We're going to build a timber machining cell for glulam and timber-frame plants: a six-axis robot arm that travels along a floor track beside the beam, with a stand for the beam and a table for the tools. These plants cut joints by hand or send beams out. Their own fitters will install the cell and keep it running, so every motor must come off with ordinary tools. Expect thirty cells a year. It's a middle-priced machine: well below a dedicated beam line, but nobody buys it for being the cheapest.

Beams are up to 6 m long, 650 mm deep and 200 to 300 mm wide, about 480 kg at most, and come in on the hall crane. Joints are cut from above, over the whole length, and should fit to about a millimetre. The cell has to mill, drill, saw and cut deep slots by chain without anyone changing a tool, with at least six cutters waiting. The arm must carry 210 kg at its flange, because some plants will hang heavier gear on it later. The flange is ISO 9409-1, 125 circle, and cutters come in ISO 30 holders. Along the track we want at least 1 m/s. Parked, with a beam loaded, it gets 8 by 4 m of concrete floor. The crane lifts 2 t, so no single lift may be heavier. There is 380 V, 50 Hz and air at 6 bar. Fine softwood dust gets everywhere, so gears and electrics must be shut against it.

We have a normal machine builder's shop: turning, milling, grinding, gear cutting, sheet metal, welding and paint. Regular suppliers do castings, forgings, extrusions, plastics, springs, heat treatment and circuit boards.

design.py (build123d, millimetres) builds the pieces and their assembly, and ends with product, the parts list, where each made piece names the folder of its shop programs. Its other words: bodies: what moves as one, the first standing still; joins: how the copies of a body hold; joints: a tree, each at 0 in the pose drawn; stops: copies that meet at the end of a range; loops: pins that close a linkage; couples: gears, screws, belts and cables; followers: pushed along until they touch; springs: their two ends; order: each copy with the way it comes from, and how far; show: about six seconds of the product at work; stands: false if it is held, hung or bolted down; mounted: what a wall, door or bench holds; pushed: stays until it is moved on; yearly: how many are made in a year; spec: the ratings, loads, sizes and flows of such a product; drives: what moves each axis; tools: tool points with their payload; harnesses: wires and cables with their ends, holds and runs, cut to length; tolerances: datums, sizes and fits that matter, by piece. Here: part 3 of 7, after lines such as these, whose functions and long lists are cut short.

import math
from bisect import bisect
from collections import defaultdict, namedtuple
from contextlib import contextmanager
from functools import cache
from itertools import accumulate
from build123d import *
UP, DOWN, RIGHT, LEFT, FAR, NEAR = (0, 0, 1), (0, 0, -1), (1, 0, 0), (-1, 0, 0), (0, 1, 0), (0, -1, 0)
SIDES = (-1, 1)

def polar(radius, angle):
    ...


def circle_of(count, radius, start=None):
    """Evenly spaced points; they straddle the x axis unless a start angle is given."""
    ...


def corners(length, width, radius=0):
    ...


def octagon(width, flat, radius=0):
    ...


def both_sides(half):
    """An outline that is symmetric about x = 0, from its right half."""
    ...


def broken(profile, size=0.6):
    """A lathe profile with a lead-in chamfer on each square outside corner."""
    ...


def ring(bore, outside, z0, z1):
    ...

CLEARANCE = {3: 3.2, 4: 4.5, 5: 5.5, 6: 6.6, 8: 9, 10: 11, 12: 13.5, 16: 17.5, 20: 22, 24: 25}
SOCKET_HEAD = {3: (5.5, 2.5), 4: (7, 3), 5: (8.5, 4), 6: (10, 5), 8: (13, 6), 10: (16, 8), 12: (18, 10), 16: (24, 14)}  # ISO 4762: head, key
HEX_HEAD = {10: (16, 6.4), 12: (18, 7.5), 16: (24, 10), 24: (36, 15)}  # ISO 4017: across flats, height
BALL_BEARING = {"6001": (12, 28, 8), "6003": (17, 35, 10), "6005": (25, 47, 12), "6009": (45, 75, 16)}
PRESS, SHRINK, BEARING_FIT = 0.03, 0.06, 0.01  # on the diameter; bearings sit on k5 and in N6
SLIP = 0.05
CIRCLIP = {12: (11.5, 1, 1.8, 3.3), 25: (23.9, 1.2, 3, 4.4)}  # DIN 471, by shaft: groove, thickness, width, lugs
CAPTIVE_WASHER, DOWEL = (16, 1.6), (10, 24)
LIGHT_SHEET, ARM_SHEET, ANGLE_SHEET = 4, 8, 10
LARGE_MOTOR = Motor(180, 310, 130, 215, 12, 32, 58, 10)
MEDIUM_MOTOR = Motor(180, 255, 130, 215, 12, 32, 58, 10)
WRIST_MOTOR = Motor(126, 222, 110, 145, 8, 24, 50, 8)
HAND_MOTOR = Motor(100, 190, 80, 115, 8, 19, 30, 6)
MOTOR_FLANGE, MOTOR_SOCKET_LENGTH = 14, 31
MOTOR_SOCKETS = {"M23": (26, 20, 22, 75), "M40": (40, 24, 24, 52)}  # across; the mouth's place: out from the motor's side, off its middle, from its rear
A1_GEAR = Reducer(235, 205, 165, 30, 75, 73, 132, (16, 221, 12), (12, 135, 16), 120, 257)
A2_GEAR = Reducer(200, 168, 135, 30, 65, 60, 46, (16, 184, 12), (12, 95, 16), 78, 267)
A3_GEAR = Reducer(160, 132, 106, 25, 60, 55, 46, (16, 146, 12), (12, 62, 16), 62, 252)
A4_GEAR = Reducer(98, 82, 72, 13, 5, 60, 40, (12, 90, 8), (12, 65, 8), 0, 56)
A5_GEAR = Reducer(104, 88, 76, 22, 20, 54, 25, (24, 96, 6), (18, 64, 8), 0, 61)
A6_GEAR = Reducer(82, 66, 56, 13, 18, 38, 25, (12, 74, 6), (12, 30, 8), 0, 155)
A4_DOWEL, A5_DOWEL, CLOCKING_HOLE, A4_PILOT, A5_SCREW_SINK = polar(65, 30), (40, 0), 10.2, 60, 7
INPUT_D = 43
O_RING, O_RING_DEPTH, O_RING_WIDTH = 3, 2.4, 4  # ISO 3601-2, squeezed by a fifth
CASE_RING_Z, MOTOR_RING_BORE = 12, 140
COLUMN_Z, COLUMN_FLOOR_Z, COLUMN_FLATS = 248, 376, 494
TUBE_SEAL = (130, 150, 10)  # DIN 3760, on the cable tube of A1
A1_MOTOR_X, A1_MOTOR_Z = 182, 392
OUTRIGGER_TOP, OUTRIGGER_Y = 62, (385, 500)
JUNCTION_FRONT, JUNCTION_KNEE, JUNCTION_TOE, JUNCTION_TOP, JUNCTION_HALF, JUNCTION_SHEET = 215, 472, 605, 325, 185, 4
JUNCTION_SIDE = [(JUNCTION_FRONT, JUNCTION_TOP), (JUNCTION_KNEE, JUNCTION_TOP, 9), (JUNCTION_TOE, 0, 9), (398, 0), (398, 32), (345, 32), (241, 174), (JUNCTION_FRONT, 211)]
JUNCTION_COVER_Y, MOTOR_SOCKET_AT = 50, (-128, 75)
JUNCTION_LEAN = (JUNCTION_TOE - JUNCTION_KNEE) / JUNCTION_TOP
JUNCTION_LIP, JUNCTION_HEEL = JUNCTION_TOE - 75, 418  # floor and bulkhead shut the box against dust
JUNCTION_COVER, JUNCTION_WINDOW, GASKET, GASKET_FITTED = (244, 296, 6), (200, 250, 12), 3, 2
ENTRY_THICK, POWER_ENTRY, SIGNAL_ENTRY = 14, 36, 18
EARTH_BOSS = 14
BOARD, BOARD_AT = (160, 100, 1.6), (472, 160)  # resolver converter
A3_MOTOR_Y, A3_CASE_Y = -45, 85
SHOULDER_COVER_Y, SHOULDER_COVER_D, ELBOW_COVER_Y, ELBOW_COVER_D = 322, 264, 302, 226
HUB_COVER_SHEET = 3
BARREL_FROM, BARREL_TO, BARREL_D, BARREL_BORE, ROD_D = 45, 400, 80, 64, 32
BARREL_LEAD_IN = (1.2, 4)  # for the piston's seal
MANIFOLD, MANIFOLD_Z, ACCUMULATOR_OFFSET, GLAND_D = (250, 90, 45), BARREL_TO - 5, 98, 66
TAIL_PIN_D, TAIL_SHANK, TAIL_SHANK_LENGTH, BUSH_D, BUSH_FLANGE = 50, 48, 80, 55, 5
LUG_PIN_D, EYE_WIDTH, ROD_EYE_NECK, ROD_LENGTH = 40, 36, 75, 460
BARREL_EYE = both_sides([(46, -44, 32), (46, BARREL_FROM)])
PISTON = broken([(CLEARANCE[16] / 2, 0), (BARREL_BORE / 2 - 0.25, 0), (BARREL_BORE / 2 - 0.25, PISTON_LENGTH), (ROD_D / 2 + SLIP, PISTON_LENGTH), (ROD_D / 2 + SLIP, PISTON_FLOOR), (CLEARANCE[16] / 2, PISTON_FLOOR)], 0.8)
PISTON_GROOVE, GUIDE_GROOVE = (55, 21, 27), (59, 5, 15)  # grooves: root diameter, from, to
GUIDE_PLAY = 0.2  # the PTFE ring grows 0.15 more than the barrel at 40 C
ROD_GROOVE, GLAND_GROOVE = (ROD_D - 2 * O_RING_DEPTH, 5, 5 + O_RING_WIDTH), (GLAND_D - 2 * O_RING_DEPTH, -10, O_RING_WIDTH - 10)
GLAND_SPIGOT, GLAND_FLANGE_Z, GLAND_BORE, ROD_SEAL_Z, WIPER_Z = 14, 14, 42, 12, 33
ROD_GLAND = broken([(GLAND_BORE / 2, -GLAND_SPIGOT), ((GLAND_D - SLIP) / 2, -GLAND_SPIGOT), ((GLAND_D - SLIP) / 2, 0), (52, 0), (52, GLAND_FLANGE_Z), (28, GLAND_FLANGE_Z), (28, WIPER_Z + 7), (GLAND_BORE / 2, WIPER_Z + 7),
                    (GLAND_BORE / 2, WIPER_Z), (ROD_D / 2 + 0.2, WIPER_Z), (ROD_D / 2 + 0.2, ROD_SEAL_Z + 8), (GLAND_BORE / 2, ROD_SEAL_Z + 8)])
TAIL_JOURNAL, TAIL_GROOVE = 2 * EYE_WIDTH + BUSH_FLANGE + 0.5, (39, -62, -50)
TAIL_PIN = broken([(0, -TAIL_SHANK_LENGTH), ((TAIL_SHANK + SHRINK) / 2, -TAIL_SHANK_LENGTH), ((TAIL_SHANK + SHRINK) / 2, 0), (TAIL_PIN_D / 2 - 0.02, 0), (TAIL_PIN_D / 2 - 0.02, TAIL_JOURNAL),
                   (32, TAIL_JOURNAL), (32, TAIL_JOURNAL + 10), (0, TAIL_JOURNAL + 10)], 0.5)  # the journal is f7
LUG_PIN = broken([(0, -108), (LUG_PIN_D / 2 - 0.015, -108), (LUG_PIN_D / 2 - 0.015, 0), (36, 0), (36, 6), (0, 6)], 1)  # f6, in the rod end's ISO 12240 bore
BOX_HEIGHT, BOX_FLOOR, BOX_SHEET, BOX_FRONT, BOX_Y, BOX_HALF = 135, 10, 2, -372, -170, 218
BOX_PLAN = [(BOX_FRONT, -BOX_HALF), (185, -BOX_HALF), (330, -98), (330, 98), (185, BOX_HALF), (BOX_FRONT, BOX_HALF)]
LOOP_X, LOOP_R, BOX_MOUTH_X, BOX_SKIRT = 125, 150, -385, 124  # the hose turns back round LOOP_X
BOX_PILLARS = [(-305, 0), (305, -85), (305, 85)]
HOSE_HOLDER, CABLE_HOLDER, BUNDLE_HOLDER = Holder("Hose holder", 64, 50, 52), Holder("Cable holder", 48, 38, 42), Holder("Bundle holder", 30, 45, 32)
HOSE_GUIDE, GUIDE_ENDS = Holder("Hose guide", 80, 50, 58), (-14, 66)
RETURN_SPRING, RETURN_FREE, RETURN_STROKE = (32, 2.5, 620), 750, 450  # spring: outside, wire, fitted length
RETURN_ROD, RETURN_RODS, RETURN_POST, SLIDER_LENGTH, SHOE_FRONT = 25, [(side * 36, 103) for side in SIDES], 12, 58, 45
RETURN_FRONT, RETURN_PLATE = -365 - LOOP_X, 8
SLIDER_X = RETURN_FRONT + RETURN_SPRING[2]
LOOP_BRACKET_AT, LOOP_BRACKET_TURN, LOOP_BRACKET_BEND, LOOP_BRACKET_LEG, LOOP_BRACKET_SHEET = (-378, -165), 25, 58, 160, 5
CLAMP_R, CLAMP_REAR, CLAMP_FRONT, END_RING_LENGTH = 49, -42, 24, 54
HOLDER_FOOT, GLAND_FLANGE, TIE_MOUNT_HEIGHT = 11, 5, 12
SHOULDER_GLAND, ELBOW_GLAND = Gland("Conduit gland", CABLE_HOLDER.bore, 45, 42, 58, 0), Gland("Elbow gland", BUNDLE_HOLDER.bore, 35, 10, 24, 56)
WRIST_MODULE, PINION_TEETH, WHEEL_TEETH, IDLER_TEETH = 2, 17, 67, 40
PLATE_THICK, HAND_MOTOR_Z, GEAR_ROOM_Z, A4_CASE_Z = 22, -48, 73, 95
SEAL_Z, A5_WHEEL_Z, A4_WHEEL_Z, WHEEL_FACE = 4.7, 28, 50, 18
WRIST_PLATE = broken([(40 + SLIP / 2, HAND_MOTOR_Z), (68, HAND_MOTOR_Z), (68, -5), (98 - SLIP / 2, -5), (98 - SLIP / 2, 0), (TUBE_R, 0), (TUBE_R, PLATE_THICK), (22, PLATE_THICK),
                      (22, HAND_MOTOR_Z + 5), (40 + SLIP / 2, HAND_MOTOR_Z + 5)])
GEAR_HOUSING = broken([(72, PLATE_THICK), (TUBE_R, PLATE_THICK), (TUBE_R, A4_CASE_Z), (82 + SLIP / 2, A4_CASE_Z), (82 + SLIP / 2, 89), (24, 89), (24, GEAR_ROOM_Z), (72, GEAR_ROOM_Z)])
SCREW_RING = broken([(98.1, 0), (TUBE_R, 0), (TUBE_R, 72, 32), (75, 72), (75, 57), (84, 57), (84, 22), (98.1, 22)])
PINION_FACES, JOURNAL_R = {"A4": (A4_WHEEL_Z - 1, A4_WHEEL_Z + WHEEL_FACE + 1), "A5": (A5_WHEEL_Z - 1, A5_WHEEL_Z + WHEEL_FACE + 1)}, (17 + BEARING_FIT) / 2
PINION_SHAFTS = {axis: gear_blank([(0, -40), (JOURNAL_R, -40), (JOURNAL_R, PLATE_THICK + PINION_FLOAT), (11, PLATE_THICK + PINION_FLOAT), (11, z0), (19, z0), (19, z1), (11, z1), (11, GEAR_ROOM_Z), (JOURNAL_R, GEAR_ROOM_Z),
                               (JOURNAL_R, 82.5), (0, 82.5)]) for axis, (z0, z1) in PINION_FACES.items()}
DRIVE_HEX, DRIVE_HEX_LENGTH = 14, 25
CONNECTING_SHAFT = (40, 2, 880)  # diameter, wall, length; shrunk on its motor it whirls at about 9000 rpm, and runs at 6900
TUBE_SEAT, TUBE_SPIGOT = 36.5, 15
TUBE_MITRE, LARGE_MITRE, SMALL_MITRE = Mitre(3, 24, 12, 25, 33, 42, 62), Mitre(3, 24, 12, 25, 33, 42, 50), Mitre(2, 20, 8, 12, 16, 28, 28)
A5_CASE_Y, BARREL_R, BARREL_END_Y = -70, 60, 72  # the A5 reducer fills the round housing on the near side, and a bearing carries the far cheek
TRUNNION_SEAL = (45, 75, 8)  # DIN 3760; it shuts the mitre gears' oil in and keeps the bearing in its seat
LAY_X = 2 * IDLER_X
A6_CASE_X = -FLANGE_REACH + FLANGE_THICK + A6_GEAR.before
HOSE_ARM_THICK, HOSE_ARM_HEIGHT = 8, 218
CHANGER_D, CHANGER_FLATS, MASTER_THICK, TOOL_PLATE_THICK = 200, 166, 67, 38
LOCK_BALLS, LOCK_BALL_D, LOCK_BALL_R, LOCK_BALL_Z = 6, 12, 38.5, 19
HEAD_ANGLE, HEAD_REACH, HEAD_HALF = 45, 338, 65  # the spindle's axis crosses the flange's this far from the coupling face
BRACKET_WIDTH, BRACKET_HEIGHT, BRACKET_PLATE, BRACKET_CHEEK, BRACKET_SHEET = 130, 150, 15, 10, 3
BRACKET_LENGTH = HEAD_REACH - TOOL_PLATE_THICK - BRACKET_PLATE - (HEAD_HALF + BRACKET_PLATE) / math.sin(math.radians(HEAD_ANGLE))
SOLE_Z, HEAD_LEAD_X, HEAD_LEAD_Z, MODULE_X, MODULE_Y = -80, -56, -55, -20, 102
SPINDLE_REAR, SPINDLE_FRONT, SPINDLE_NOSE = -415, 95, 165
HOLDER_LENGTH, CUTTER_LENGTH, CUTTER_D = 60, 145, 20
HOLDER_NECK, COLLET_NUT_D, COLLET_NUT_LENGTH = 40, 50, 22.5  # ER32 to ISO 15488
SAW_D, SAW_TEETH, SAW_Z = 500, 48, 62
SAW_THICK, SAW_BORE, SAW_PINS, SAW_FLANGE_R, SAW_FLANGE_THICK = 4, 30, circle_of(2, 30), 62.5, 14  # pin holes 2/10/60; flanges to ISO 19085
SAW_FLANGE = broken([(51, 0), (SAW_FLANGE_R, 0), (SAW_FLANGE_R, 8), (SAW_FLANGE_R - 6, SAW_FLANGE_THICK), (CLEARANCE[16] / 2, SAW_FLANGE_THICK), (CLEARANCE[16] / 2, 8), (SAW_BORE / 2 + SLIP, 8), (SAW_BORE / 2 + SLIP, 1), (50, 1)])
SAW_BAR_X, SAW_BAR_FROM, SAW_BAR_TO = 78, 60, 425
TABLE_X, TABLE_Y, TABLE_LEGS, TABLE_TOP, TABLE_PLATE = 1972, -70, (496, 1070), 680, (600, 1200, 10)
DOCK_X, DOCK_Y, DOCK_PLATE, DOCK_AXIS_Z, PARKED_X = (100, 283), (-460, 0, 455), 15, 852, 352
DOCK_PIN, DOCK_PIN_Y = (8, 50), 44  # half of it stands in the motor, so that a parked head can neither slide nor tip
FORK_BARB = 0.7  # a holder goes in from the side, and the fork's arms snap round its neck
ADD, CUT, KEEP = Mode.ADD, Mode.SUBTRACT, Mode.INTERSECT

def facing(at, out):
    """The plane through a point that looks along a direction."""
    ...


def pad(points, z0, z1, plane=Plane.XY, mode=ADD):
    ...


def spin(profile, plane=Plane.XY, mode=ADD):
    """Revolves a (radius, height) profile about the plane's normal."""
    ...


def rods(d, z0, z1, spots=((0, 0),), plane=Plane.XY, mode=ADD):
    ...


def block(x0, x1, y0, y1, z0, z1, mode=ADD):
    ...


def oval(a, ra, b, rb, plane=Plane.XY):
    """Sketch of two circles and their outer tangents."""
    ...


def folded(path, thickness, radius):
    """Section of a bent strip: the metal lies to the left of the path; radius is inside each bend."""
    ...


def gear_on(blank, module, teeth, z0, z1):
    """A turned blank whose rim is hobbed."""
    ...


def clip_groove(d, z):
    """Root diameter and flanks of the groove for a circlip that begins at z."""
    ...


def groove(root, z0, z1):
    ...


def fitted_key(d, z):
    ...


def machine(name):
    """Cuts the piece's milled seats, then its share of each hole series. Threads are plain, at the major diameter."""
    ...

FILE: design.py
def cradle_plate():
    seat = DOCK_AXIS_Z - HEAD_HALF - TABLE_TOP - TABLE_PLATE[2]
    pad(both_sides([(36, seat - 48, 5), (36, seat), (51, seat), (HEAD_HALF + 1, seat + 15), (HEAD_HALF + 1, seat + 40), (HEAD_HALF + 10, seat + 55), (120, seat + 55, 20), (120, 0)]), 0, DOCK_PLATE)


def make_dock_cradle():
    with BuildPart() as cradle:
        cradle_plate()
        machine("Dock cradle")
    return cradle.part


def make_dock_web():
    with BuildPart() as web:
        pad(corners(DOCK_X[1] - DOCK_X[0] - DOCK_PLATE, 90), 0, DOCK_PLATE)
    return web.part


def make_dock_pin():
    with BuildPart() as pin:
        r, half = (DOCK_PIN[0] + PRESS) / 2, DOCK_PIN[1] / 2
        spin(broken([(0, -half), (r, -half), (r, half - 4), (r - 2, half), (0, half)]))
    return pin.part


def make_tool_fork():
    with BuildPart() as fork:
        pad([(-14, -34, 4), (20, -34, 20), (40, -22, 10), (78, -22, 6), (78, 22, 6), (40, 22, 10), (20, 34, 20), (-14, 34, 4)], 0, 10)
        rods(HOLDER_NECK + 0.2, 0, 10, mode=CUT)
        mouth = HOLDER_NECK / 2 - FORK_BARB
        pad([(0, -mouth), (0, mouth), (-7, mouth), (-14, mouth + 3), (-14, -mouth - 3), (-7, -mouth)], 0, 10, mode=CUT)
        for side in SIDES:  # slots let the arms spring
            extrude(oval((10, side * 15), 2.5, (30, side * 15), 2.5), 10, dir=UP, mode=CUT)
        pad(both_sides([(7.9, 9), (7.9, 14), (6, 16)]), 20.5, 32, Plane.YZ)  # this key stands in one of the holder's driving slots
        machine("Tool fork")
    return fork.part


def make_tool_holder():  # ISO 7388-1 size 30, gauge line at z = 0
    with BuildPart() as holder:
        neck, nut, nut_z = HOLDER_NECK / 2, COLLET_NUT_D / 2, HOLDER_LENGTH - COLLET_NUT_LENGTH
        spin([(0, -72), (6, -72), (6, -66), (4.5, -64), (4.5, -48), (8.875, -48), (15.875, 0), (15.875, 3), (25, 3), (25, 18), (neck, 18), (neck, nut_z), (nut, nut_z), (nut, HOLDER_LENGTH - 4), (nut - 4, HOLDER_LENGTH),
              (CUTTER_D / 2, HOLDER_LENGTH), (CUTTER_D / 2, 20), (0, 20)])
        for side in SIDES:
            pad(corners(12, 16.1), 3, 18, Plane(origin=(side * 22.5, 0, 0)), CUT)
    return holder.part


def make_cutter():
    with BuildPart() as cutter:
        spin(broken([(0, 0), (CUTTER_D / 2, 0), (CUTTER_D / 2, CUTTER_LENGTH), (0, CUTTER_LENGTH)]))
        for side in SIDES:
            pad([(side * 3, 0), (side * 12, side * -1.5), (side * 12, side * 12), (side * 1, side * 12)], 60, CUTTER_LENGTH, mode=CUT)
    return cutter.part


# ---------------------------------------------------------------- heads

def changer_disc(z0, z1):
    spin(broken([(0, z0), (CHANGER_D / 2, z0), (CHANGER_D / 2, z1), (0, z1)], 2))
    block(-CHANGER_D, CHANGER_D, -CHANGER_FLATS / 2, CHANGER_FLATS / 2, z0, z1, KEEP)


def make_changer_master():
    with BuildPart() as master:
        changer_disc(0, MASTER_THICK)
        spin(broken(ring(75, 79.95, -HOSE_ARM_THICK - 4, 1), 0.5))
        spin(broken([(0, 60), (39.98, 60), (39.98, MASTER_THICK + 30), (0, MASTER_THICK + 30)], 3))
        for side in SIDES:  # tapered guide pins
            spin([(0, 60), (8 - SLIP / 2, 60), (8 - SLIP / 2, MASTER_THICK + 14), (5, MASTER_THICK + 24), (0, MASTER_THICK + 24)], Plane(origin=(side * 82, 0, 0)))
        block(-60, MODULE_X, CHANGER_FLATS / 2 - 10, MODULE_Y + 20, 1, MASTER_THICK - 1)
        for x, y in circle_of(LOCK_BALLS, 1):
            rods(LOCK_BALL_D, 22, 42, plane=Plane(origin=(0, 0, MASTER_THICK + LOCK_BALL_Z), z_dir=(x, y, 0)), mode=CUT)
        machine("Changer master")
    return master.part


def make_locking_ball():
    with BuildPart() as ball:
        Sphere(LOCK_BALL_D / 2)
    return ball.part


def make_changer_plate():
    with BuildPart() as plate:
        changer_disc(0, TOOL_PLATE_THICK)
        spin([(0, 0), (43, 0), (40, 3), (40, 12), (45, 17), (45, 24), (40, 26), (40, TOOL_PLATE_THICK), (0, TOOL_PLATE_THICK)], mode=CUT)
        rods(16, 0, 26, [(side * 82, 0) for side in SIDES], mode=CUT)
        rods(11, 0, 14, [polar(84, end + turn) for end in (0, 180) for turn in (-32, -17, 17, 32)] + [polar(66, end + turn) for end in (90, 270) for turn in (-15, 15)], mode=CUT)
        machine("Changer plate")
    return plate.part


def make_bracket_flange():
    with BuildPart() as flange:
        pad(corners(BRACKET_HEIGHT + 14, BRACKET_WIDTH + 14, 8), 0, BRACKET_PLATE)
        rods(22, 0, BRACKET_PLATE, [(HEAD_LEAD_X, 0)], mode=CUT)
        machine("Bracket flange")
    return flange.part


def make_bracket_cheek():
    with BuildPart() as cheek:
        half = BRACKET_HEIGHT / 2
        pad([(-half, 0), (half, 0), (half, BRACKET_LENGTH - half), (-half, BRACKET_LENGTH + half)], 0, BRACKET_CHEEK)
        machine("Bracket cheek")
    return cheek.part


def make_bracket_web():
    with BuildPart() as web:
        half = BRACKET_WIDTH / 2 - BRACKET_CHEEK
        block(0, BRACKET_LENGTH - BRACKET_HEIGHT / 2, -half, half, 0, BRACKET_CHEEK)
    return web.part


def make_bracket_cover():
    with BuildPart() as cover:
        pad(corners(BRACKET_LENGTH + BRACKET_HEIGHT / 2 - 0.4, BRACKET_WIDTH, 1), 0, BRACKET_SHEET)
        machine("Bracket cover")
    return cover.part


def make_bracket_sole():
    with BuildPart() as sole:
        pad(corners(236, BRACKET_WIDTH + 14, 6), 0, BRACKET_PLATE)
        rods(30, 0, BRACKET_PLATE, [(HEAD_LEAD_Z - SOLE_Z, 0)], mode=CUT)
        machine("Bracket sole")
    return sole.part


def motor_body(z0, z1):
    pad(octagon(2 * HEAD_HALF, 100), z0, z1)


def make_spindle():
    with BuildPart() as spindle:
        motor_body(SPINDLE_REAR + 125, SPINDLE_FRONT)
        pad(octagon(2 * HEAD_HALF + 8, 84, 8), SPINDLE_REAR, SPINDLE_REAR + 125)
        spin(broken([(0, 90), (54, 90), (54, SPINDLE_FRONT + 28), (42, SPINDLE_FRONT + 34), (42, SPINDLE_NOSE - 6), (0, SPINDLE_NOSE - 6)], 2))
        pad([(60, -165), (HEAD_HALF + 42, -165, 6), (HEAD_HALF + 42, 30, 6), (60, 30)], -35, 35, Plane.XZ)
        rods(22, -200, -165, [(HEAD_HALF + 22, side * 17) for side in SIDES])
        spin([(0, -261), (30.05, -261), (30.05, -200), (38, -200), (38, 20), (30.05, 20), (30.05, SPINDLE_NOSE), (0, SPINDLE_NOSE)], mode=CUT)
        machine("Spindle")
    return spindle.part


def make_spindle_shaft():  # ISO 7388-1 size 30 taper
    with BuildPart() as shaft:
        spin([(0, -260), (30, -260), (30, -199), (37, -199), (37, 19), (30, 19), (30, SPINDLE_NOSE), (15.875, SPINDLE_NOSE), (8.875, SPINDLE_NOSE - 48),
              (13, SPINDLE_NOSE - 52), (13, SPINDLE_NOSE - 90), (0, SPINDLE_NOSE - 90)])
        for side in SIDES:  # driving dogs, with a lead-in
            pad(both_sides([(7.95, 0), (7.95, 8), (6.5, 10)]), -5, 5, Plane.YZ.shift_origin((0, 0, SPINDLE_NOSE)).offset(side * 22))
    return shaft.part


def make_drawbar_jaw():  # closes behind the pull stud
    with BuildPart() as jaw:
        pad([(6.2, -90), (9.5, -90), (9.5, -61), (4.55, -61), (4.55, -64), (6.2, -66.2)], -2.5, 2.5, Plane.XZ)
    return jaw.part


def make_saw_motor():
    with BuildPart() as motor:
        motor_body(-265, 36)
        pad(octagon(2 * HEAD_HALF, 64, 20), -340, -265)
        spin([(0, -261), (20.05, -261), (20.05, -200), (38, -200), (38, 0), (20.05, 0), (20.05, 36), (0, 36)], mode=CUT)
        machine("Saw motor")
    return motor.part


def make_saw_arbor():
    with BuildPart() as arbor:
        spigot, end = SAW_BORE / 2 - 0.02, SAW_Z + SAW_THICK + 7
        spin([(0, -260), (20, -260), (20, -199), (37, -199), (37, -1), (20, -1), (20, 42), (SAW_FLANGE_R, SAW_Z - 8), (SAW_FLANGE_R, SAW_Z), (51, SAW_Z), (50, SAW_Z - 1),
              (spigot, SAW_Z - 1), (spigot, end - 1), (spigot - 1, end), (0, end)])
        rods(9.9, SAW_Z - 2, end + 3, SAW_PINS)  # they drive the blade and the outer flange, so no torque reaches the bolt
        machine("Saw arbor")
    return arbor.part


def make_saw_blade():
    with BuildPart() as blade:
        pitch, tip = 360 / SAW_TEETH, SAW_D / 2
        pad([polar(tip - drop, pitch * (k + part)) for k in range(SAW_TEETH) for drop, part in ((0, 0), (5, 0.35), (22, 0.85), (22, 1.12))], 0, SAW_THICK)
        rods(SAW_BORE, 0, SAW_THICK, mode=CUT)
        rods(10, 0, SAW_THICK, SAW_PINS, mode=CUT)
    return blade.part


def make_saw_flange():
    with BuildPart() as flange:
        spin(SAW_FLANGE)
        machine("Saw flange")
    return flange.part


def make_chainsaw_motor():
    with BuildPart() as motor:
        motor_body(-275, 36)
        pad(corners(120, 78, 22), -HEAD_HALF, SAW_BAR_X, Plane(origin=(0, 0, 76), x_dir=FAR, z_dir=RIGHT))
        rods(90, 30, 45)
        pad([polar(24 - 4 * (k % 2), 22.5 * k) for k in range(16)], SAW_BAR_X, SAW_BAR_X + 5.5, facing((0, 0, SAW_BAR_FROM), RIGHT))  # sprocket
        machine("Chainsaw motor")
    return motor.part


def make_chainsaw_bar():
    with BuildPart() as chainsaw_bar:
        extrude(oval((0, 0), 31, (SAW_BAR_TO - SAW_BAR_FROM, 0), 45, Plane.XY.offset(1)), 4)
        extrude(oval((52, 0), 26, (SAW_BAR_TO - SAW_BAR_FROM, 0), 38), 6)
        rods(48.1, 0, 6, mode=CUT)
        machine("Chainsaw bar")
    return chainsaw_bar.part


# ---------------------------------------------------------------- standard parts

def make_screw(d, length):
    head, key = SOCKET_HEAD[d]
    with BuildPart() as screw:
        spin([(0, -length), (d / 2, -length), (d / 2, 0), (head / 2, 0), (head / 2, 0.9 * d), (0.44 * head, d), (0, d)])
        pad(circle_of(6, key / math.sqrt(3)), 0.45 * d, d, mode=CUT)
    return screw.part


def make_bolt(d, length):
    flats, height = HEX_HEAD[d]
    with BuildPart() as hexagon_bolt:
        rods(d, -length, 0)
        pad(circle_of(6, flats / math.sqrt(3), 0), 0, height)
    return hexagon_bolt.part


def make_washer_screw(d, length):
    plain = make_screw(d, length)
    with BuildPart() as screw:
        with Locations((0, 0, CAPTIVE_WASHER[1])):
            add(plain)
        rods(CAPTIVE_WASHER[0], 0, CAPTIVE_WASHER[1])
    return screw.part


def circlip(d):
    root, thickness, width, lugs = CIRCLIP[d]
    with BuildPart() as clip:
        rods(root + 1.6 * width, 0, thickness, [(0.2 * width, 0)])
        block(-root, -0.3 * root, -1.5 * lugs, 1.5 * lugs, 0, thickness)
        spin(ring(root, root + 2 * lugs, 0, thickness), mode=KEEP)
        block(-root, 0, -lugs / 2, lugs / 2, 0, thickness, CUT)
        rods(lugs / 2, 0, thickness, [(-root / 2 - 0.3 * lugs, side * lugs) for side in SIDES], mode=CUT)
    return clip.part


def make_circlip_12():
    return circlip(12)


def make_circlip_25():
    return circlip(25)


def parallel_key(d):
    with BuildPart() as key:
        fitted_key(d, 0)
    return key.part


def make_key_12():
    return parallel_key(12)


def make_key_25():
    return parallel_key(25)


def make_dowel():
    with BuildPart() as dowel:
        spin(broken(ring(0, DOWEL[0], 0, DOWEL[1])))
    return dowel.part


def bearing_ring(size, outer):
    bore, outside, width = BALL_BEARING[size]
    split = bore + 0.32 * (outside - bore)
    with BuildPart() as race:
        spin(broken(ring(split + 0.06, outside, 0, width) if outer else ring(bore, split, 0, width), 0.4))
    return race.part

def set_screw(d, length):
    with BuildPart() as screw:
        spin(broken([(0, -length), (d / 2, -length), (d / 2, 0), (0, 0)]))
        pad(circle_of(6, d / 2 / math.sqrt(3)), -d / 2, 0, mode=CUT)
    return screw.part


def o_ring(bore, cord):
    with BuildPart() as seal:
        Torus((bore + cord) / 2, cord / 2)
    return seal.part


def hexagon_nut(d, flats, height, collar=0):
    with BuildPart() as nut:
        pad(circle_of(6, flats / math.sqrt(3), 0), 0, height)
        rods(0.94 * flats, 0, height + collar)
        rods(d, 0, height + collar, mode=CUT)
    return nut.part


def make_a1_case_ring():
    return o_ring(405, O_RING)


def make_a2_case_ring():
    return o_ring(331, O_RING)


def make_motor_ring():
    return o_ring(MOTOR_RING_BORE, O_RING)


def make_gland_ring():
    return o_ring(61, O_RING)


def make_rod_ring():
    return o_ring(27, O_RING)


def make_nut_m5():
    return hexagon_nut(5, 8, 4.7, 1.5)


def make_nut_m6():
    return hexagon_nut(6, 10, 5.2, 1.8)


def make_nut_m10():
    return hexagon_nut(10, 16, 8.4)


def make_clinch_stud():
    with BuildPart() as stud:
        rods(6, 0, 20)
    return stud.part


def make_bearing_6001_outer():
    return bearing_ring("6001", True)


def make_bearing_6001_inner():
    return bearing_ring("6001", False)


def make_bearing_6003_outer():
    return bearing_ring("6003", True)


def make_bearing_6003_inner():
    return bearing_ring("6003", False)


def make_bearing_6005_outer():
    return bearing_ring("6005", True)


def make_bearing_6005_inner():
    return bearing_ring("6005", False)


def make_bearing_6009_outer():
    return bearing_ring("6009", True)


def make_bearing_6009_inner():
    return bearing_ring("6009", False)


def make_needle_bearing():
    with BuildPart() as bearing:
        spin(broken(ring(12.04, 16, 0, 10), 0.4))
    return bearing.part


def make_shaft_seal():
    with BuildPart() as seal:
        spin(broken(ring(16.8, 28.2, 0, 7), 0.4))
    return seal.part


def lip_seal(shaft, bore, width):
    with BuildPart() as seal:
        spin(broken(ring(shaft - 0.4, bore + 0.3, 0, width), 1))
    return seal.part


def make_tube_seal():
    return lip_seal(*TUBE_SEAL)


def make_trunnion_seal():
    return lip_seal(*TRUNNION_SEAL)


def make_taper_plug():
    with BuildPart() as plug:
        rods(12, -10, 0)
        pad(circle_of(6, 3.46), -5, 0, mode=CUT)
    return plug.part


def make_drain_valve():
    with BuildPart() as valve:
        rods(12, -10, 0)
        pad(circle_of(6, 9.2), 0, 10)
        rods(15, 10, 36)
    return valve.part


def make_oil_plug():
    with BuildPart() as plug:
        spin([(0, -10), (6, -10), (6, 0), (8.5, 0), (8.5, 3), (0, 3)])
        pad(circle_of(6, 3.46), -4, 3, mode=CUT)
    return plug.part


# ---------------------------------------------------------------- servo motors: flange at z = 0, shaft toward -z

def motor_sockets(motor):
    """The power and the resolver socket: size, diameter, and the mouth's x, y and z."""
    sizes = ("M40" if motor is LARGE_MOTOR else "M23", "M23")
    return [(size, d, motor.square / 2 + out, side * off, motor.length - back) for size, side in zip(sizes, SIDES) for d, out, off, back in [MOTOR_SOCKETS[size]]]


def motor_stator(motor):
    square, length, air = motor.square, motor.length, 0.26 * motor.square
    with BuildPart() as stator:
        pad(octagon(square, 0.88 * square), 0, MOTOR_FLANGE)
        pad(octagon(square - 4, 0.46 * square, 4), MOTOR_FLANGE, length - 42)
        pad(octagon(square - 10, 0.43 * square, 4), length - 42, length - 38)
        pad(octagon(square - 4, 0.46 * square, 10), length - 38, length - 4)
        rods(0.3 * square, length - 4, length)
        spin(broken([(0, -3.5), (motor.pilot / 2, -3.5), (motor.pilot / 2, 1), (0, 1)]))
        for _, d, x, y, z in motor_sockets(motor):
            rods(d, z, z + MOTOR_SOCKET_LENGTH, [(x, y)])
            block(square / 2 - 14, x, y - 11, y + 11, z + 9, z + 29)
        journal = motor.shaft / 2 + SLIP
        spin([(0, -4), (journal, -4), (journal, 30), (air, 30), (air, length - 14), (0, length - 14)], mode=CUT)
        rods(CLEARANCE[motor.screw], 0, MOTOR_FLANGE, circle_of(4, motor.bolt_circle / 2), mode=CUT)
        if motor is LARGE_MOTOR:
            spin(ring(MOTOR_RING_BORE, MOTOR_RING_BORE + 2 * O_RING_WIDTH, 0, O_RING_DEPTH), mode=CUT)
    return stator.part


def motor_rotor(motor):
    r, drum = motor.shaft / 2, 0.26 * motor.square - 1
    with BuildPart() as rotor:
        spin(broken([(0, -motor.shaft_length), (r, -motor.shaft_length), (r, 31), (drum, 31), (drum, motor.length - 88), (r, motor.length - 88), (r, motor.length - 16), (0, motor.length - 16)]))
        block(0, r + 3, -motor.key / 2, motor.key / 2, 4 - motor.shaft_length, -10)
    return rotor.part


def motor_insert(motor, width):
    """Holding brake or resolver, in the motor's rear."""
    with BuildPart() as insert:
        spin(broken(ring(motor.shaft + 0.1, 0.52 * motor.square, 0, width), 2))
    return insert.part


def make_large_motor():
    return motor_stator(LARGE_MOTOR)


def make_large_motor_rotor():
    return motor_rotor(LARGE_MOTOR)


def make_large_motor_brake():
    return motor_insert(LARGE_MOTOR, 40)


def make_large_motor_resolver():
    return motor_insert(LARGE_MOTOR, 18)


def make_medium_motor():
    return motor_stator(MEDIUM_MOTOR)


def make_medium_motor_rotor():
    return motor_rotor(MEDIUM_MOTOR)


def make_medium_motor_brake():
    return motor_insert(MEDIUM_MOTOR, 40)


def make_medium_motor_resolver():
    return motor_insert(MEDIUM_MOTOR, 18)


def make_wrist_motor():
    return motor_stator(WRIST_MOTOR)


def make_wrist_motor_rotor():
    return motor_rotor(WRIST_MOTOR)


def make_wrist_motor_brake():
    return motor_insert(WRIST_MOTOR, 40)


def make_wrist_motor_resolver():
    return motor_insert(WRIST_MOTOR, 18)


def make_hand_motor():
    return motor_stator(HAND_MOTOR)


def make_hand_motor_rotor():
    return motor_rotor(HAND_MOTOR)


def make_hand_motor_brake():
    return motor_insert(HAND_MOTOR, 40)


def make_hand_motor_resolver():
    return motor_insert(HAND_MOTOR, 18)


# ---------------------------------------------------------------- reducers: mounting face at z = 0, output toward -z; their teeth are left off

def reducer_bore(gear):
    return gear.output + 16 if gear.crank else gear.body - 5


def disc_levels(gear):
    """Where the room for the two cycloidal discs begins and ends."""
    return 44 - gear.before, gear.behind - 40


def reducer_case(gear):
    inner, front = reducer_bore(gear), 6 - gear.before
    count, radius, size = gear.case_screws
    with BuildPart() as case:
        spin(broken([(inner, front), (gear.body, front), (gear.body, -gear.thick), (gear.flange, -gear.thick), (gear.flange, 0), (gear.body, 0), (gear.body, gear.behind), (inner, gear.behind)]))
        rods(CLEARANCE[size], -gear.thick, 0, circle_of(count, radius), mode=CUT)
        if gear is A5_GEAR:
            rods(SOCKET_HEAD[size][0] + 1, -gear.thick, A5_SCREW_SINK - gear.thick, circle_of(count, radius), mode=CUT)
        if gear is A3_GEAR:  # it opens into the dry forearm, so it comes with a closed back
            spin(ring(INPUT_D + 0.1, 2 * gear.body - 4, gear.behind, gear.behind + 1.5))
        elif gear.crank:
            spin(ring(2 * (gear.body - O_RING_DEPTH), 2 * gear.body, CASE_RING_Z - O_RING_WIDTH / 2, CASE_RING_Z + O_RING_WIDTH / 2), mode=CUT)
    return case.part


def reducer_output(gear, name):
    low, high = disc_levels(gear)
    with BuildPart() as carrier:
        spin(broken(ring(gear.bore + 0.1, 2 * gear.output, -gear.before, gear.behind - (16 if gear.crank else 0))))
        if gear.crank:
            rods(2 * gear.output, low, high, mode=CUT)
            rods(0.3 * gear.output, low, high, circle_of(3, gear.crank))
            rods(30.1, low - 4, gear.behind, circle_of(3, gear.crank, 0), mode=CUT)
        if gear is A1_GEAR:  # the tube that keeps the cables out of the oil
            spin([(60, -gear.before), (70, -gear.before), (70, low - 4), (64, low - 4), (64, gear.behind + 21.1), (68, gear.behind + 21.1), (68, gear.behind + 23), (TUBE_SEAL[0] / 2, gear.behind + 23),
                  (TUBE_SEAL[0] / 2, 134, 2), (60, 134, 2)])
        elif gear.crank:
            rods(gear.bore + 4, -gear.before, 10 - gear.before)
        else:
            rods(gear.bore + 8.1, -20.05, -11.95, mode=CUT)
        if gear is A4_GEAR:
            rods(A4_PILOT, -gear.before, 5 - gear.before, mode=CUT)
        if gear is A5_GEAR:  # room for the collar behind the mitre gear
            rods(40, gear.behind - 4, gear.behind, mode=CUT)
        if gear in (A5_GEAR, A6_GEAR):  # a cap shuts the bore
            rods(gear.bore + 4, -gear.before, 5 - gear.before)
        machine(name)
    return carrier.part


def reducer_ring(gear, width):
    """Main bearing or lip seal between case and output."""
    with BuildPart() as between:
        spin(broken(ring(2 * gear.output + 0.1, 2 * reducer_bore(gear), 0, width)))
    return between.part


def reducer_disc(gear):
    low, high = disc_levels(gear)
    half = (high - low) / 4 - 0.5
    with BuildPart() as disc:
        rods(2 * reducer_bore(gear) - 4, -half, half, [(1.5, 0)])
        rods(gear.bore + 8, -half, half, [(1.5, 0)], mode=CUT)
        rods(0.3 * gear.output + 8, -half, half, circle_of(3, gear.crank), mode=CUT)
        rods(30.05, -half, half, circle_of(3, gear.crank, 0), mode=CUT)
    return disc.part


def reducer_crank(gear):
    sun = 75 if gear is A1_GEAR else INPUT_D / 2
    with BuildPart() as crank:
        rods(30, disc_levels(gear)[0] - 4, gear.behind - 2)
        rods(2 * (gear.crank - sun) - 1, gear.behind - 14, gear.behind - 2)
    return crank.part


def input_gear(name, length):
    """Keyed onto a motor's shaft; the length runs from the motor's flange."""
    with BuildPart() as gear:
        spin(broken([(0, -length), (INPUT_D / 2, -length), (INPUT_D / 2, -7), (16 + SLIP / 2, -7), (16 + SLIP / 2, -59), (0, -59)]))
        block(0, 19.3, -5, 5, -59, -7, CUT)
        machine(name)
    return gear.part


def make_a1_reducer():
    return reducer_case(A1_GEAR)


def make_a1_output():
    return reducer_output(A1_GEAR, "A1 output")


def make_a1_main_bearing():
    return reducer_ring(A1_GEAR, 22)


def make_a1_lip_seal():
    return reducer_ring(A1_GEAR, 10)


def make_a1_cycloidal_disc():
    return reducer_disc(A1_GEAR)


def make_a1_crankshaft():
    return reducer_crank(A1_GEAR)


def make_a2_reducer():
    return reducer_case(A2_GEAR)


def make_a2_output():
    return reducer_output(A2_GEAR, "A2 output")


def make_a2_main_bearing():
    return reducer_ring(A2_GEAR, 22)


def make_a2_lip_seal():
    return reducer_ring(A2_GEAR, 10)


def make_a2_cycloidal_disc():
    return reducer_disc(A2_GEAR)


def make_a2_crankshaft():
    return reducer_crank(A2_GEAR)


def make_a3_reducer():
    return reducer_case(A3_GEAR)


def make_a3_output():
    return reducer_output(A3_GEAR, "A3 output")


def make_a3_main_bearing():
    return reducer_ring(A3_GEAR, 22)


def make_a3_lip_seal():
    return reducer_ring(A3_GEAR, 10)


def make_a3_cycloidal_disc():
    return reducer_disc(A3_GEAR)


def make_a3_crankshaft():
    return reducer_crank(A3_GEAR)


def make_a4_reducer():
    return reducer_case(A4_GEAR)


def make_a4_output():
    return reducer_output(A4_GEAR, "A4 output")


def make_a4_main_bearing():
    return reducer_ring(A4_GEAR, 12)


def make_a4_lip_seal():
    return reducer_ring(A4_GEAR, 10)


def make_a5_reducer():
    return reducer_case(A5_GEAR)


def make_a5_output():
    return reducer_output(A5_GEAR, "A5 output")


def make_a5_main_bearing():
    return reducer_ring(A5_GEAR, 12)


def make_a5_lip_seal():
    return reducer_ring(A5_GEAR, 10)


def make_a6_reducer():
    return reducer_case(A6_GEAR)


def make_a6_output():
    return reducer_output(A6_GEAR, "A6 output")


def make_a6_main_bearing():
    return reducer_ring(A6_GEAR, 12)


def make_a6_lip_seal():
    return reducer_ring(A6_GEAR, 10)


def make_a1_centre_gear():
    with BuildPart() as gear:
        top = A1_GEAR.behind
        spin(broken([(64.05, top - 15.9), (75, top - 15.9), (75, top + 3), (A1_MOTOR_X - INPUT_D / 2 - 0.5, top + 3), (A1_MOTOR_X - INPUT_D / 2 - 0.5, top + 21), (64.05, top + 21)]))
    return gear.part


def make_a1_input():
    return input_gear("A1 input", A1_MOTOR_Z - COLUMN_Z - A1_GEAR.behind - 3)


def make_a2_input():
    return input_gear("A2 input", 66)


def make_a3_input():
    return input_gear("A3 input", A3_CASE_Y - A3_MOTOR_Y - A3_GEAR.behind + 30)


def make_a4_input():
    with BuildPart() as a4_input:
        spin(broken(ring(28, A4_GEAR.bore, 5 - A4_GEAR.before, A4_CASE_Z - A4_WHEEL_Z)))
        spin(ring(A4_GEAR.bore - 1, A4_GEAR.bore + 8, -20, -12))
    return a4_input.part


def make_a5_input():
    with BuildPart() as a5_input:
        shoulder, clip = -A5_CASE_Y - LARGE_MITRE.hub, -A5_CASE_Y - LARGE_MITRE.front
        spin(broken(ring(0, A5_GEAR.bore, 7 - A5_GEAR.before, clip + 3.5)))
        for z0, z1 in ((-20, -12), (shoulder - 3, shoulder)):
            spin(ring(A5_GEAR.bore - 1, A5_GEAR.bore + 8, z0, z1))
        groove(*clip_groove(LARGE_MITRE.bore, clip))
        fitted_key(LARGE_MITRE.bore, shoulder + 0.5)
    return a5_input.part


def make_a6_input():
    with BuildPart() as a6_input:
        shoulder, clip, r = LAY_X - SMALL_MITRE.hub - A6_CASE_X, LAY_X - SMALL_MITRE.front - A6_CASE_X, SMALL_MITRE.bore / 2
        spin(broken([(0, 7 - A6_GEAR.before), (A6_GEAR.bore / 2, 7 - A6_GEAR.before), (A6_GEAR.bore / 2, shoulder), (r, shoulder), (r, clip + 2.5), (0, clip + 2.5)]))
        rods(A6_GEAR.bore + 8, -20, -12)
        groove(*clip_groove(SMALL_MITRE.bore, clip))
        fitted_key(SMALL_MITRE.bore, shoulder + 1)
    return a6_input.part


# ---------------------------------------------------------------- junction box

def junction_slope():
    run = JUNCTION_TOE - JUNCTION_KNEE
    return Plane(origin=(JUNCTION_KNEE + run / 2, 0, JUNCTION_TOP / 2), x_dir=FAR, z_dir=(JUNCTION_TOP, 0, run))


def make_junction_box():
    with BuildPart() as junction_box:
        half = JUNCTION_HALF - JUNCTION_SHEET
        pad(folded([(JUNCTION_LIP, 0), (JUNCTION_TOE, 0), (JUNCTION_KNEE, JUNCTION_TOP), (JUNCTION_FRONT, JUNCTION_TOP)], JUNCTION_SHEET, 5), -half, half, Plane.XZ)
        rods(566, JUNCTION_TOP - 10, JUNCTION_TOP, mode=CUT)
        pad(corners(*JUNCTION_WINDOW), -JUNCTION_SHEET - 1, 1, junction_slope().shift_origin(junction_slope().from_local_coords((JUNCTION_COVER_Y, 0, 0))), CUT)
        pad(corners(34, 88, 3), -JUNCTION_SHEET - 1, 1, junction_slope().shift_origin(junction_slope().from_local_coords((*MOTOR_SOCKET_AT, 0))), CUT)
        machine("Junction box")
    return junction_box.part


def make_junction_bulkhead():
    with BuildPart() as bulkhead:
        half, top = JUNCTION_HALF - JUNCTION_SHEET, JUNCTION_TOP - JUNCTION_SHEET - 1.6
        pad(folded([(JUNCTION_HEEL - JUNCTION_LEAN * top, top), (JUNCTION_HEEL, 0), (JUNCTION_LIP, 0)], JUNCTION_SHEET, 5), -half, half, Plane.XZ)
        machine("Junction bulkhead")
    return bulkhead.part


def make_cover_gasket():
    with BuildPart() as gasket:
        pad(corners(*JUNCTION_COVER), 0, GASKET)
        pad(corners(*JUNCTION_WINDOW), 0, GASKET, mode=CUT)
        machine("Cover gasket")
    return gasket.part


def cable_entry(name, bore):
    """A split frame whose insert seals and grips each cable; the insert is drawn with one bore"""
    with BuildPart() as entry:
        pad(corners(bore + 34, bore + 14, 5), 0, ENTRY_THICK)
        spin([(0, 0), (bore / 2 + 2, 0), (bore / 2, 4), (bore / 2, ENTRY_THICK - 4), (bore / 2 + 2, ENTRY_THICK), (0, ENTRY_THICK)], mode=CUT)
        machine(name)
    return entry.part


def make_power_entry():
    return cable_entry("Power entry", POWER_ENTRY)


def make_signal_entry():
    return cable_entry("Signal entry", SIGNAL_ENTRY)


def make_junction_side():
    with BuildPart() as side:
        pad(JUNCTION_SIDE, 0, JUNCTION_SHEET)
    return side.part


def make_board_wall():
    with BuildPart() as wall:
        pad(JUNCTION_SIDE, 0, JUNCTION_SHEET)
        machine("Board wall")
    return wall.part


def make_earth_boss():
    with BuildPart() as boss:
        rods(20, 0, EARTH_BOSS)
        machine("Earth boss")
    return boss.part


def make_junction_cover():
    with BuildPart() as cover:
        pad(corners(*JUNCTION_COVER), 0, JUNCTION_SHEET)
        machine("Junction cover")
    return cover.part


def make_motor_socket():
    with BuildPart() as socket:
        pad(corners(46, 122, 4), 0, 6)
        pad(corners(43, 94, 5), 6, 28)
        pad(corners(32, 86, 2), -16, 0)
        machine("Motor socket")
    return socket.part


def make_round_socket():
    with BuildPart() as socket:
        spin([(0, -12), (10, -12), (10, 0), (14, 0), (14, 5), (11.5, 5), (11.5, 22), (0, 22)])
    return socket.part


def make_sensor_socket():
    with BuildPart() as socket:
        spin([(0, -12), (6, -12), (6, 0), (9, 0), (9, 4), (6, 4), (6, 22), (0, 22)])
    return socket.part


def make_air_bulkhead():
    with BuildPart() as bulkhead:
        spin([(2, -12), (6, -12), (6, 0), (9, 0), (9, 5), (6.5, 5), (6.5, 22), (2, 22)])
    return bulkhead.part


def make_resolver_board():
    with BuildPart() as board:
        pad(corners(*BOARD[:2]), 0, BOARD[2])
        machine("Resolver board")
    return board.part


def make_board_standoff():
    with BuildPart() as standoff:
        pad(circle_of(6, 3.2), 0, 10)
        rods(3, -4, 0)
        machine("Board standoff")
    return standoff.part


# ---------------------------------------------------------------- covers, hose holders and the hose box

def hub_cover(name, d, gland):
    with BuildPart() as cover:
        rods(d, 0, HUB_COVER_SHEET)
        pad(corners(56, 80, 24), 0, HUB_COVER_SHEET, Plane(origin=(0, gland.offset, 0)), CUT)
        machine(name)
    return cover.part


def make_shoulder_cover():
    return hub_cover("Shoulder cover", SHOULDER_COVER_D, SHOULDER_GLAND)


def make_elbow_cover():
    return hub_cover("Elbow cover", ELBOW_COVER_D, ELBOW_GLAND)


def conduit_holder(holder):
    with BuildPart() as clamp:
        pad(corners(40, 2 * holder.screws + 20, 6), 0, HOLDER_FOOT)
        block(-16, 16, -0.35 * holder.bore, 0.35 * holder.bore, 0, holder.height)
        axis = facing((0, 0, holder.height), RIGHT)
        spin(broken([(0, -20), (holder.bore / 2 + 8, -20), (holder.bore / 2 + 8, 20), (0, 20)], 2), axis)
        block(-12, 12, -7, 7, holder.height, holder.height + holder.bore / 2 + 16)
        rods(holder.bore, -21, 21, plane=axis, mode=CUT)
        rods(CLEARANCE[6], 0, HOLDER_FOOT, [(0, side * holder.screws) for side in SIDES], mode=CUT)
    return clamp.part


def make_hose_holder():
    return conduit_holder(HOSE_HOLDER)


def make_cable_holder():
    return conduit_holder(CABLE_HOLDER)


def make_bundle_holder():
    return conduit_holder(BUNDLE_HOLDER)


def make_wrist_clamp():
    with BuildPart() as clamp:
        bore, height, screws = HOSE_HOLDER[1:]
        axis = facing((0, 0, height), RIGHT)
        pad(corners(40, 2 * screws + 36, 6), 0, HOLDER_FOOT)
        spin([(0, CLAMP_REAR), (42, CLAMP_REAR, 3), (CLAMP_R, -30, 3), (CLAMP_R, -14, 2), (43, -13), (43, -7), (CLAMP_R, -6, 2), (CLAMP_R, CLAMP_FRONT, 2), (0, CLAMP_FRONT)], axis)
        for x in (-22, 12):  # each shell's latch and hinge
            block(x - 7, x + 7, -12, 12, height, height + CLAMP_R + 11)
            rods(16, x - 7, x + 7, [polar(CLAMP_R + 3, side * 50) for side in SIDES], axis)
        rods(bore, CLAMP_REAR, CLAMP_FRONT, plane=axis, mode=CUT)
        machine("Wrist clamp")
    return clamp.part


def make_clamp_end_ring():
    with BuildPart() as end_ring:
        bore, end = HOSE_HOLDER.bore / 2, CLAMP_FRONT + END_RING_LENGTH
        spin([(bore, CLAMP_FRONT), (41, CLAMP_FRONT), (41, CLAMP_FRONT + 14), (CLAMP_R, CLAMP_FRONT + 16, 2), (CLAMP_R, end, 3), (40, end, 3), (bore, end - 24)], facing((0, 0, HOSE_HOLDER.height), RIGHT))
    return end_ring.part


def make_hose_guide():
    with BuildPart() as guide:
        (bore, height, screws), (front, rear) = HOSE_GUIDE[1:], GUIDE_ENDS
        axis = facing((0, 0, height), RIGHT)
        pad([(front, -screws - 10, 6), (rear, -screws - 10, 6), (rear, 30), (front, 30)], 0, HOLDER_FOOT)
        rods(bore + 16, front, rear, plane=axis)
        spin([(0, front), (bore / 2 + 5, front), (bore / 2, front + 18, 40), (bore / 2, rear - 18, 40), (bore / 2 + 5, rear), (0, rear)], axis, CUT)
        machine("Hose guide")
    return guide.part


def return_post_outline():
    return both_sides([(54, 0), (54, 120, 14)])


def make_return_frame():
    with BuildPart() as frame:
        rear, stop = SLIDER_X + SLIDER_LENGTH, SHOE_FRONT - RETURN_STROKE
        block(RETURN_FRONT, rear, -50, 50, 0, 4)
        pad(return_post_outline(), rear, rear + RETURN_POST, Plane.YZ)
        rods(RETURN_ROD, RETURN_FRONT, rear, RETURN_RODS, Plane.YZ)
        block(stop - RETURN_POST, stop, -20, 20, 0, 60)
        block(RETURN_FRONT, RETURN_FRONT + 24, -12, 12, 0, 24)
        rods(24, 0, 4, [(BOX_PILLARS[0][0] - LOOP_X, 0)], mode=CUT)
        machine("Return frame")
    return frame.part


def make_return_post():
    with BuildPart() as post:
        pad(return_post_outline(), 0, RETURN_PLATE)
        machine("Return post")
    return post.part


def make_hose_slider():
    with BuildPart() as slider:
        seat, height = LOOP_R - HOSE_HOLDER.bore / 2 - 1, HOSE_GUIDE.height
        spin([(0, 12), (seat + 18, 12), (seat + 18, 18), (seat, height - 14), (seat, height + 14), (seat + 18, 82), (seat + 18, 85), (seat - 8, 85), (seat - 8, 20), (0, 20)])
        block(SHOE_FRONT, LOOP_R, -LOOP_R, LOOP_R, 0, 120, KEEP)
        pad([(SHOE_FRONT, 14), (seat - 4, 14), (seat - 4, 85), (SLIDER_X, 85), (SLIDER_X, 119), (SLIDER_X - 40, 119), (SHOE_FRONT, 60)], -6, 6, Plane.XZ)
        block(SLIDER_X, SLIDER_X + SLIDER_LENGTH, -54, 54, 85, 120)
        rods(RETURN_ROD + 0.3, SLIDER_X, SLIDER_X + SLIDER_LENGTH, RETURN_RODS, Plane.YZ, CUT)
    return slider.part


def make_return_spring():
    with BuildPart() as spring:
        outside, wire, length = RETURN_SPRING
        spin(ring(outside - 2 * wire, outside, 0, length))
    return spring.part


def conduit_gland(gland):
    with BuildPart() as fitting:
        slant, r, collar = Plane.XY.rotated((0, gland.slant, 0)), gland.bore / 2 + 6, gland.mouth - 24
        spin(broken([(0, -40), (r, -40), (r, collar), (r + 3, collar), (r + 3, gland.mouth), (0, gland.mouth)], 1.5), slant)
        block(-80, 80, -50, 50, -80, 0, CUT)
        pad(corners(96, 92, 12), 0, GLAND_FLANGE)
        rods(gland.bore, -40, gland.mouth + 2, plane=slant, mode=CUT)
        machine(gland.name)
    return fitting.part


def make_conduit_gland():
    return conduit_gland(SHOULDER_GLAND)


def make_elbow_gland():
    return conduit_gland(ELBOW_GLAND)


def make_tie_mount():
    with BuildPart() as mount:
        pad([(-26, -8, 3), (10, -8, 3), (10, 8, 3), (-26, 8, 3)], 0, TIE_MOUNT_HEIGHT)
        block(-5, 5, -8, 8, 0, TIE_MOUNT_HEIGHT - 3, CUT)
        machine("Tie mount")
    return mount.part


def make_earth_stud():
    with BuildPart() as stud:
        rods(8, -12, 20)
        for z in (0, 9):
            pad(circle_of(6, 7.5), z, z + 7)
    return stud.part


def make_cable_post():
    with BuildPart() as post:
        pad(circle_of(6, 11), 0, 110)
        rods(12, -12, 0)
    return post.part


def make_outrigger():
    with BuildPart() as outrigger:
        pad(folded([(0, 35), (0, -30), (120, -30), (120, OUTRIGGER_TOP - ARM_SHEET), (368, OUTRIGGER_TOP - ARM_SHEET)], ARM_SHEET, 10), -35, 35, Plane.YZ)
        machine("Outrigger")
    return outrigger.part


def make_tail_bar():
    with BuildPart() as tail_bar:
        pad([(-16, -22, 8), (154, -22, 8), (154, 22, 8), (-16, 22, 8)], 0, 8)
        machine("Tail bar")
    return tail_bar.part


def make_loop_bracket():
    with BuildPart() as bracket:
        pad(folded([polar(LOOP_BRACKET_LEG, 180 + LOOP_BRACKET_BEND), (0, 0), (60, 0)][::-1], LOOP_BRACKET_SHEET, 8), -52, 52, Plane.YZ)
        machine("Loop bracket")
    return bracket.part


def make_box_floor():
    with BuildPart() as floor:
        edge, front = BOX_HALF - 4, BOX_FRONT - 52
        pad([(front, -edge, 5), (183, -edge), (326, -96), (326, 96), (183, edge), (-355, edge), (-372, 267, 10), (-495, 222, 10), (-478, 175, 10), (front, 157)], 0, BOX_FLOOR)
        machine("Box floor")
    return floor.part


def make_box_lid():
    with BuildPart() as lid:
        bend, plan = 2 * BOX_SHEET, [Vector(*p) for p in BOX_PLAN]
        pad(BOX_PLAN, -BOX_SHEET, 0)
        for a, b in zip(plan, plan[1:] + plan[:1]):
            along, front = (b - a).normalized(), a.X == b.X == BOX_FRONT
            edge = Plane(origin=a, x_dir=(along.Y, -along.X, 0), z_dir=-along)
            skirt = [(50, -34), (bend, 0), (-1, 0)] if front else [(bend + 1, -BOX_SKIRT), (bend + 1, 0), (-1, 0)]
            pad(folded(skirt, BOX_SHEET, BOX_SHEET), 1 - (b - a).length, -1, edge)
        for side in SIDES:  # the side skirts run on under the brow
            cheek = [(BOX_FRONT + 2, -8), (BOX_FRONT - 8, -8), (BOX_FRONT - 50, -38), (BOX_FRONT - 50, -BOX_SKIRT), (BOX_FRONT + 2, -BOX_SKIRT)]
            pad(cheek, -BOX_SHEET / 2, BOX_SHEET / 2, Plane.XZ.offset(side * (BOX_HALF + bend)))
    return lid.part


def make_box_pillar():
    with BuildPart() as pillar:
        rods(16, 0, BOX_HEIGHT - BOX_FLOOR - BOX_SHEET)
        machine("Box pillar")
    return pillar.part


def make_hose_arm():
    with BuildPart() as arm:
        pad(folded([(HOSE_ARM_HEIGHT, -80), (HOSE_ARM_HEIGHT, HOSE_ARM_THICK), (-88, HOSE_ARM_THICK)], HOSE_ARM_THICK, 12), -90, 90, Plane.YZ)
        pad(both_sides([(40, -88, 50), (86, -40, 50), (86, 40, 50), (32, 110, 30), (32, 150, 20), (74, 185), (74, HOSE_ARM_HEIGHT + 5)]), -90, 20, mode=KEEP)
        rods(80.5, 0, HOSE_ARM_THICK, mode=CUT)
        machine("Hose arm")
    return arm.part


# ---------------------------------------------------------------- balancer

def make_barrel_eye():
    with BuildPart() as eye:
        pad(BARREL_EYE, -EYE_WIDTH, EYE_WIDTH, Plane.XZ)
        machine("Barrel eye")
    return eye.part


def make_barrel():  # honed
    with BuildPart() as barrel:
        r, (wider, long) = BARREL_BORE / 2, BARREL_LEAD_IN
        spin(broken([(r, BARREL_FROM), (BARREL_D / 2, BARREL_FROM), (BARREL_D / 2, BARREL_TO), (r + wider, BARREL_TO), (r, BARREL_TO - long)], 0.5))
        machine("Barrel")
    return barrel.part


def make_manifold():
    with BuildPart() as manifold:
        pad(corners(*MANIFOLD[:2], 32), 0, MANIFOLD[2])
        machine("Manifold")
    return manifold.part


def make_rod_gland():
    with BuildPart() as gland:
        spin(ROD_GLAND)
        groove(*GLAND_GROOVE)
        machine("Rod gland")
    return gland.part


def make_rod_seal():
    with BuildPart() as seal:
        spin(broken(ring(ROD_D - 1, GLAND_BORE + 0.2, 0, 8)))
    return seal.part


def make_rod_wiper():
    with BuildPart() as wiper:
        spin(broken(ring(ROD_D - 1, GLAND_BORE + 0.2, 0, 7)))
    return wiper.part


def make_rod_bush():
    with BuildPart() as bush:
        spin(broken(ring(ROD_D + 2 * SLIP, GLAND_BORE + SHRINK, 0, 25)))
    return bush.part


def make_guide_ring():
    with BuildPart() as guide:
        spin(ring(GUIDE_GROOVE[0], BARREL_BORE - GUIDE_PLAY, GUIDE_GROOVE[1] + 0.15, GUIDE_GROOVE[2] - 0.15))
        block(0, BARREL_BORE, -1, 1, *GUIDE_GROOVE[1:], CUT)
    return guide.part


def make_breather():
    with BuildPart() as breather:
        rods(8, -6, 0)
        pad(circle_of(6, 6.9), 0, 4)
        spin([(0, 4), (5, 4), (4, 10, 1), (0, 10)])
    return breather.part


def make_piston():
    with BuildPart() as piston:
        spin(PISTON)
        groove(*PISTON_GROOVE)
        groove(*GUIDE_GROOVE)
    return piston.part


def make_piston_seal():
    with BuildPart() as seal:
        spin(broken(ring(PISTON_GROOVE[0], BARREL_BORE + 1.2, PISTON_GROOVE[1] + 0.1, PISTON_GROOVE[2] - 0.1)))
    return seal.part


def make_piston_rod():
    with BuildPart() as rod:
        spin(broken(ring(0, ROD_D, 0, ROD_LENGTH), 0.5))
        groove(*ROD_GROOVE)
        machine("Piston rod")
    return rod.part


def make_rod_eye():
    with BuildPart() as eye:
        extrude(oval((0, ROD_EYE_NECK), 42, (0, 26), 20, Plane.XZ), EYE_WIDTH / 2, both=True)
        rods(EYE_WIDTH - 1, 0, 26)
        rods(20, -30, 0)
        rods(LUG_PIN_D, -EYE_WIDTH, EYE_WIDTH, [(0, ROD_EYE_NECK)], Plane.XZ, CUT)
    return eye.part


def make_tail_bush():  # its bore is drawn as it is once pressed in
    with BuildPart() as bush:
        r, outside = (TAIL_PIN_D + SLIP) / 2, (BUSH_D + SHRINK) / 2
        spin(broken([(r, -BUSH_FLANGE), (34, -BUSH_FLANGE), (34, 0), (outside, 0), (outside, 2 * EYE_WIDTH), (r, 2 * EYE_WIDTH)]))
    return bush.part


def make_tail_pin():
    with BuildPart() as pin:
        spin(TAIL_PIN)
        groove(*TAIL_GROOVE)
        machine("Tail pin")
    return pin.part


def make_lug_pin():
    with BuildPart() as pin:
        spin(LUG_PIN)
        machine("Lug pin")
    return pin.part


def make_accumulator():
    with BuildPart() as accumulator:
        spin([(4, -12), (8, -12), (8, 0), (20, 0), (20, 14), (57, 14, 34), (57, 150, 42), (14, 150), (14, 168), (0, 168), (0, 30), (4, 30)])
    return accumulator.part


def make_filling_valve():
    with BuildPart() as valve:
        rods(12, -10, 0)
        pad(circle_of(6, 9.8), 0, 7)
        rods(16, 7, 22)
    return valve.part


def make_bursting_disc():
    with BuildPart() as plug:
        rods(12, -10, 0)
        pad(circle_of(6, 9.8), 0, 7)
        rods(5, -8, 7, mode=CUT)
    return plug.part


def make_pressure_gauge():
    with BuildPart() as gauge:
        spin([(0, -10), (6, -10), (6, 0), (9, 0), (9, 8), (25, 8), (25, 32, 3), (0, 32)])
    return gauge.part


# ---------------------------------------------------------------- wrist

def make_wrist_plate():
    with BuildPart() as plate:
        spin(WRIST_PLATE)
        machine("Wrist plate")
    return plate.part


def make_gear_housing():
    with BuildPart() as housing:
        spin(GEAR_HOUSING)
        machine("Gear housing")
    return housing.part


def make_screw_ring():
    with BuildPart() as screw_ring:
        spin(SCREW_RING)
        machine("Screw ring")
    return screw_ring.part

def pinion_shaft(axis):
    with BuildPart() as pinion:
        gear_on(PINION_SHAFTS[axis], WRIST_MODULE, PINION_TEETH, *PINION_FACES[axis])
        rods(20, -40, DRIVE_HEX_LENGTH - 40, mode=CUT)
        pad(circle_of(6, DRIVE_HEX / math.sqrt(3), 0), -40, DRIVE_HEX_LENGTH - 40)
    return pinion.part


def make_a4_pinion():
    return pinion_shaft("A4")


def make_a5_pinion():
    return pinion_shaft("A5")


def make_connecting_shaft():
    with BuildPart() as shaft:
        d, wall, length = CONNECTING_SHAFT
        spin(broken(ring(TUBE_SEAT, d, 0, length), 0.5))
        spin(ring(d - 2 * wall, d, TUBE_SPIGOT + 1, length - TUBE_SPIGOT - 1))
    return shaft.part
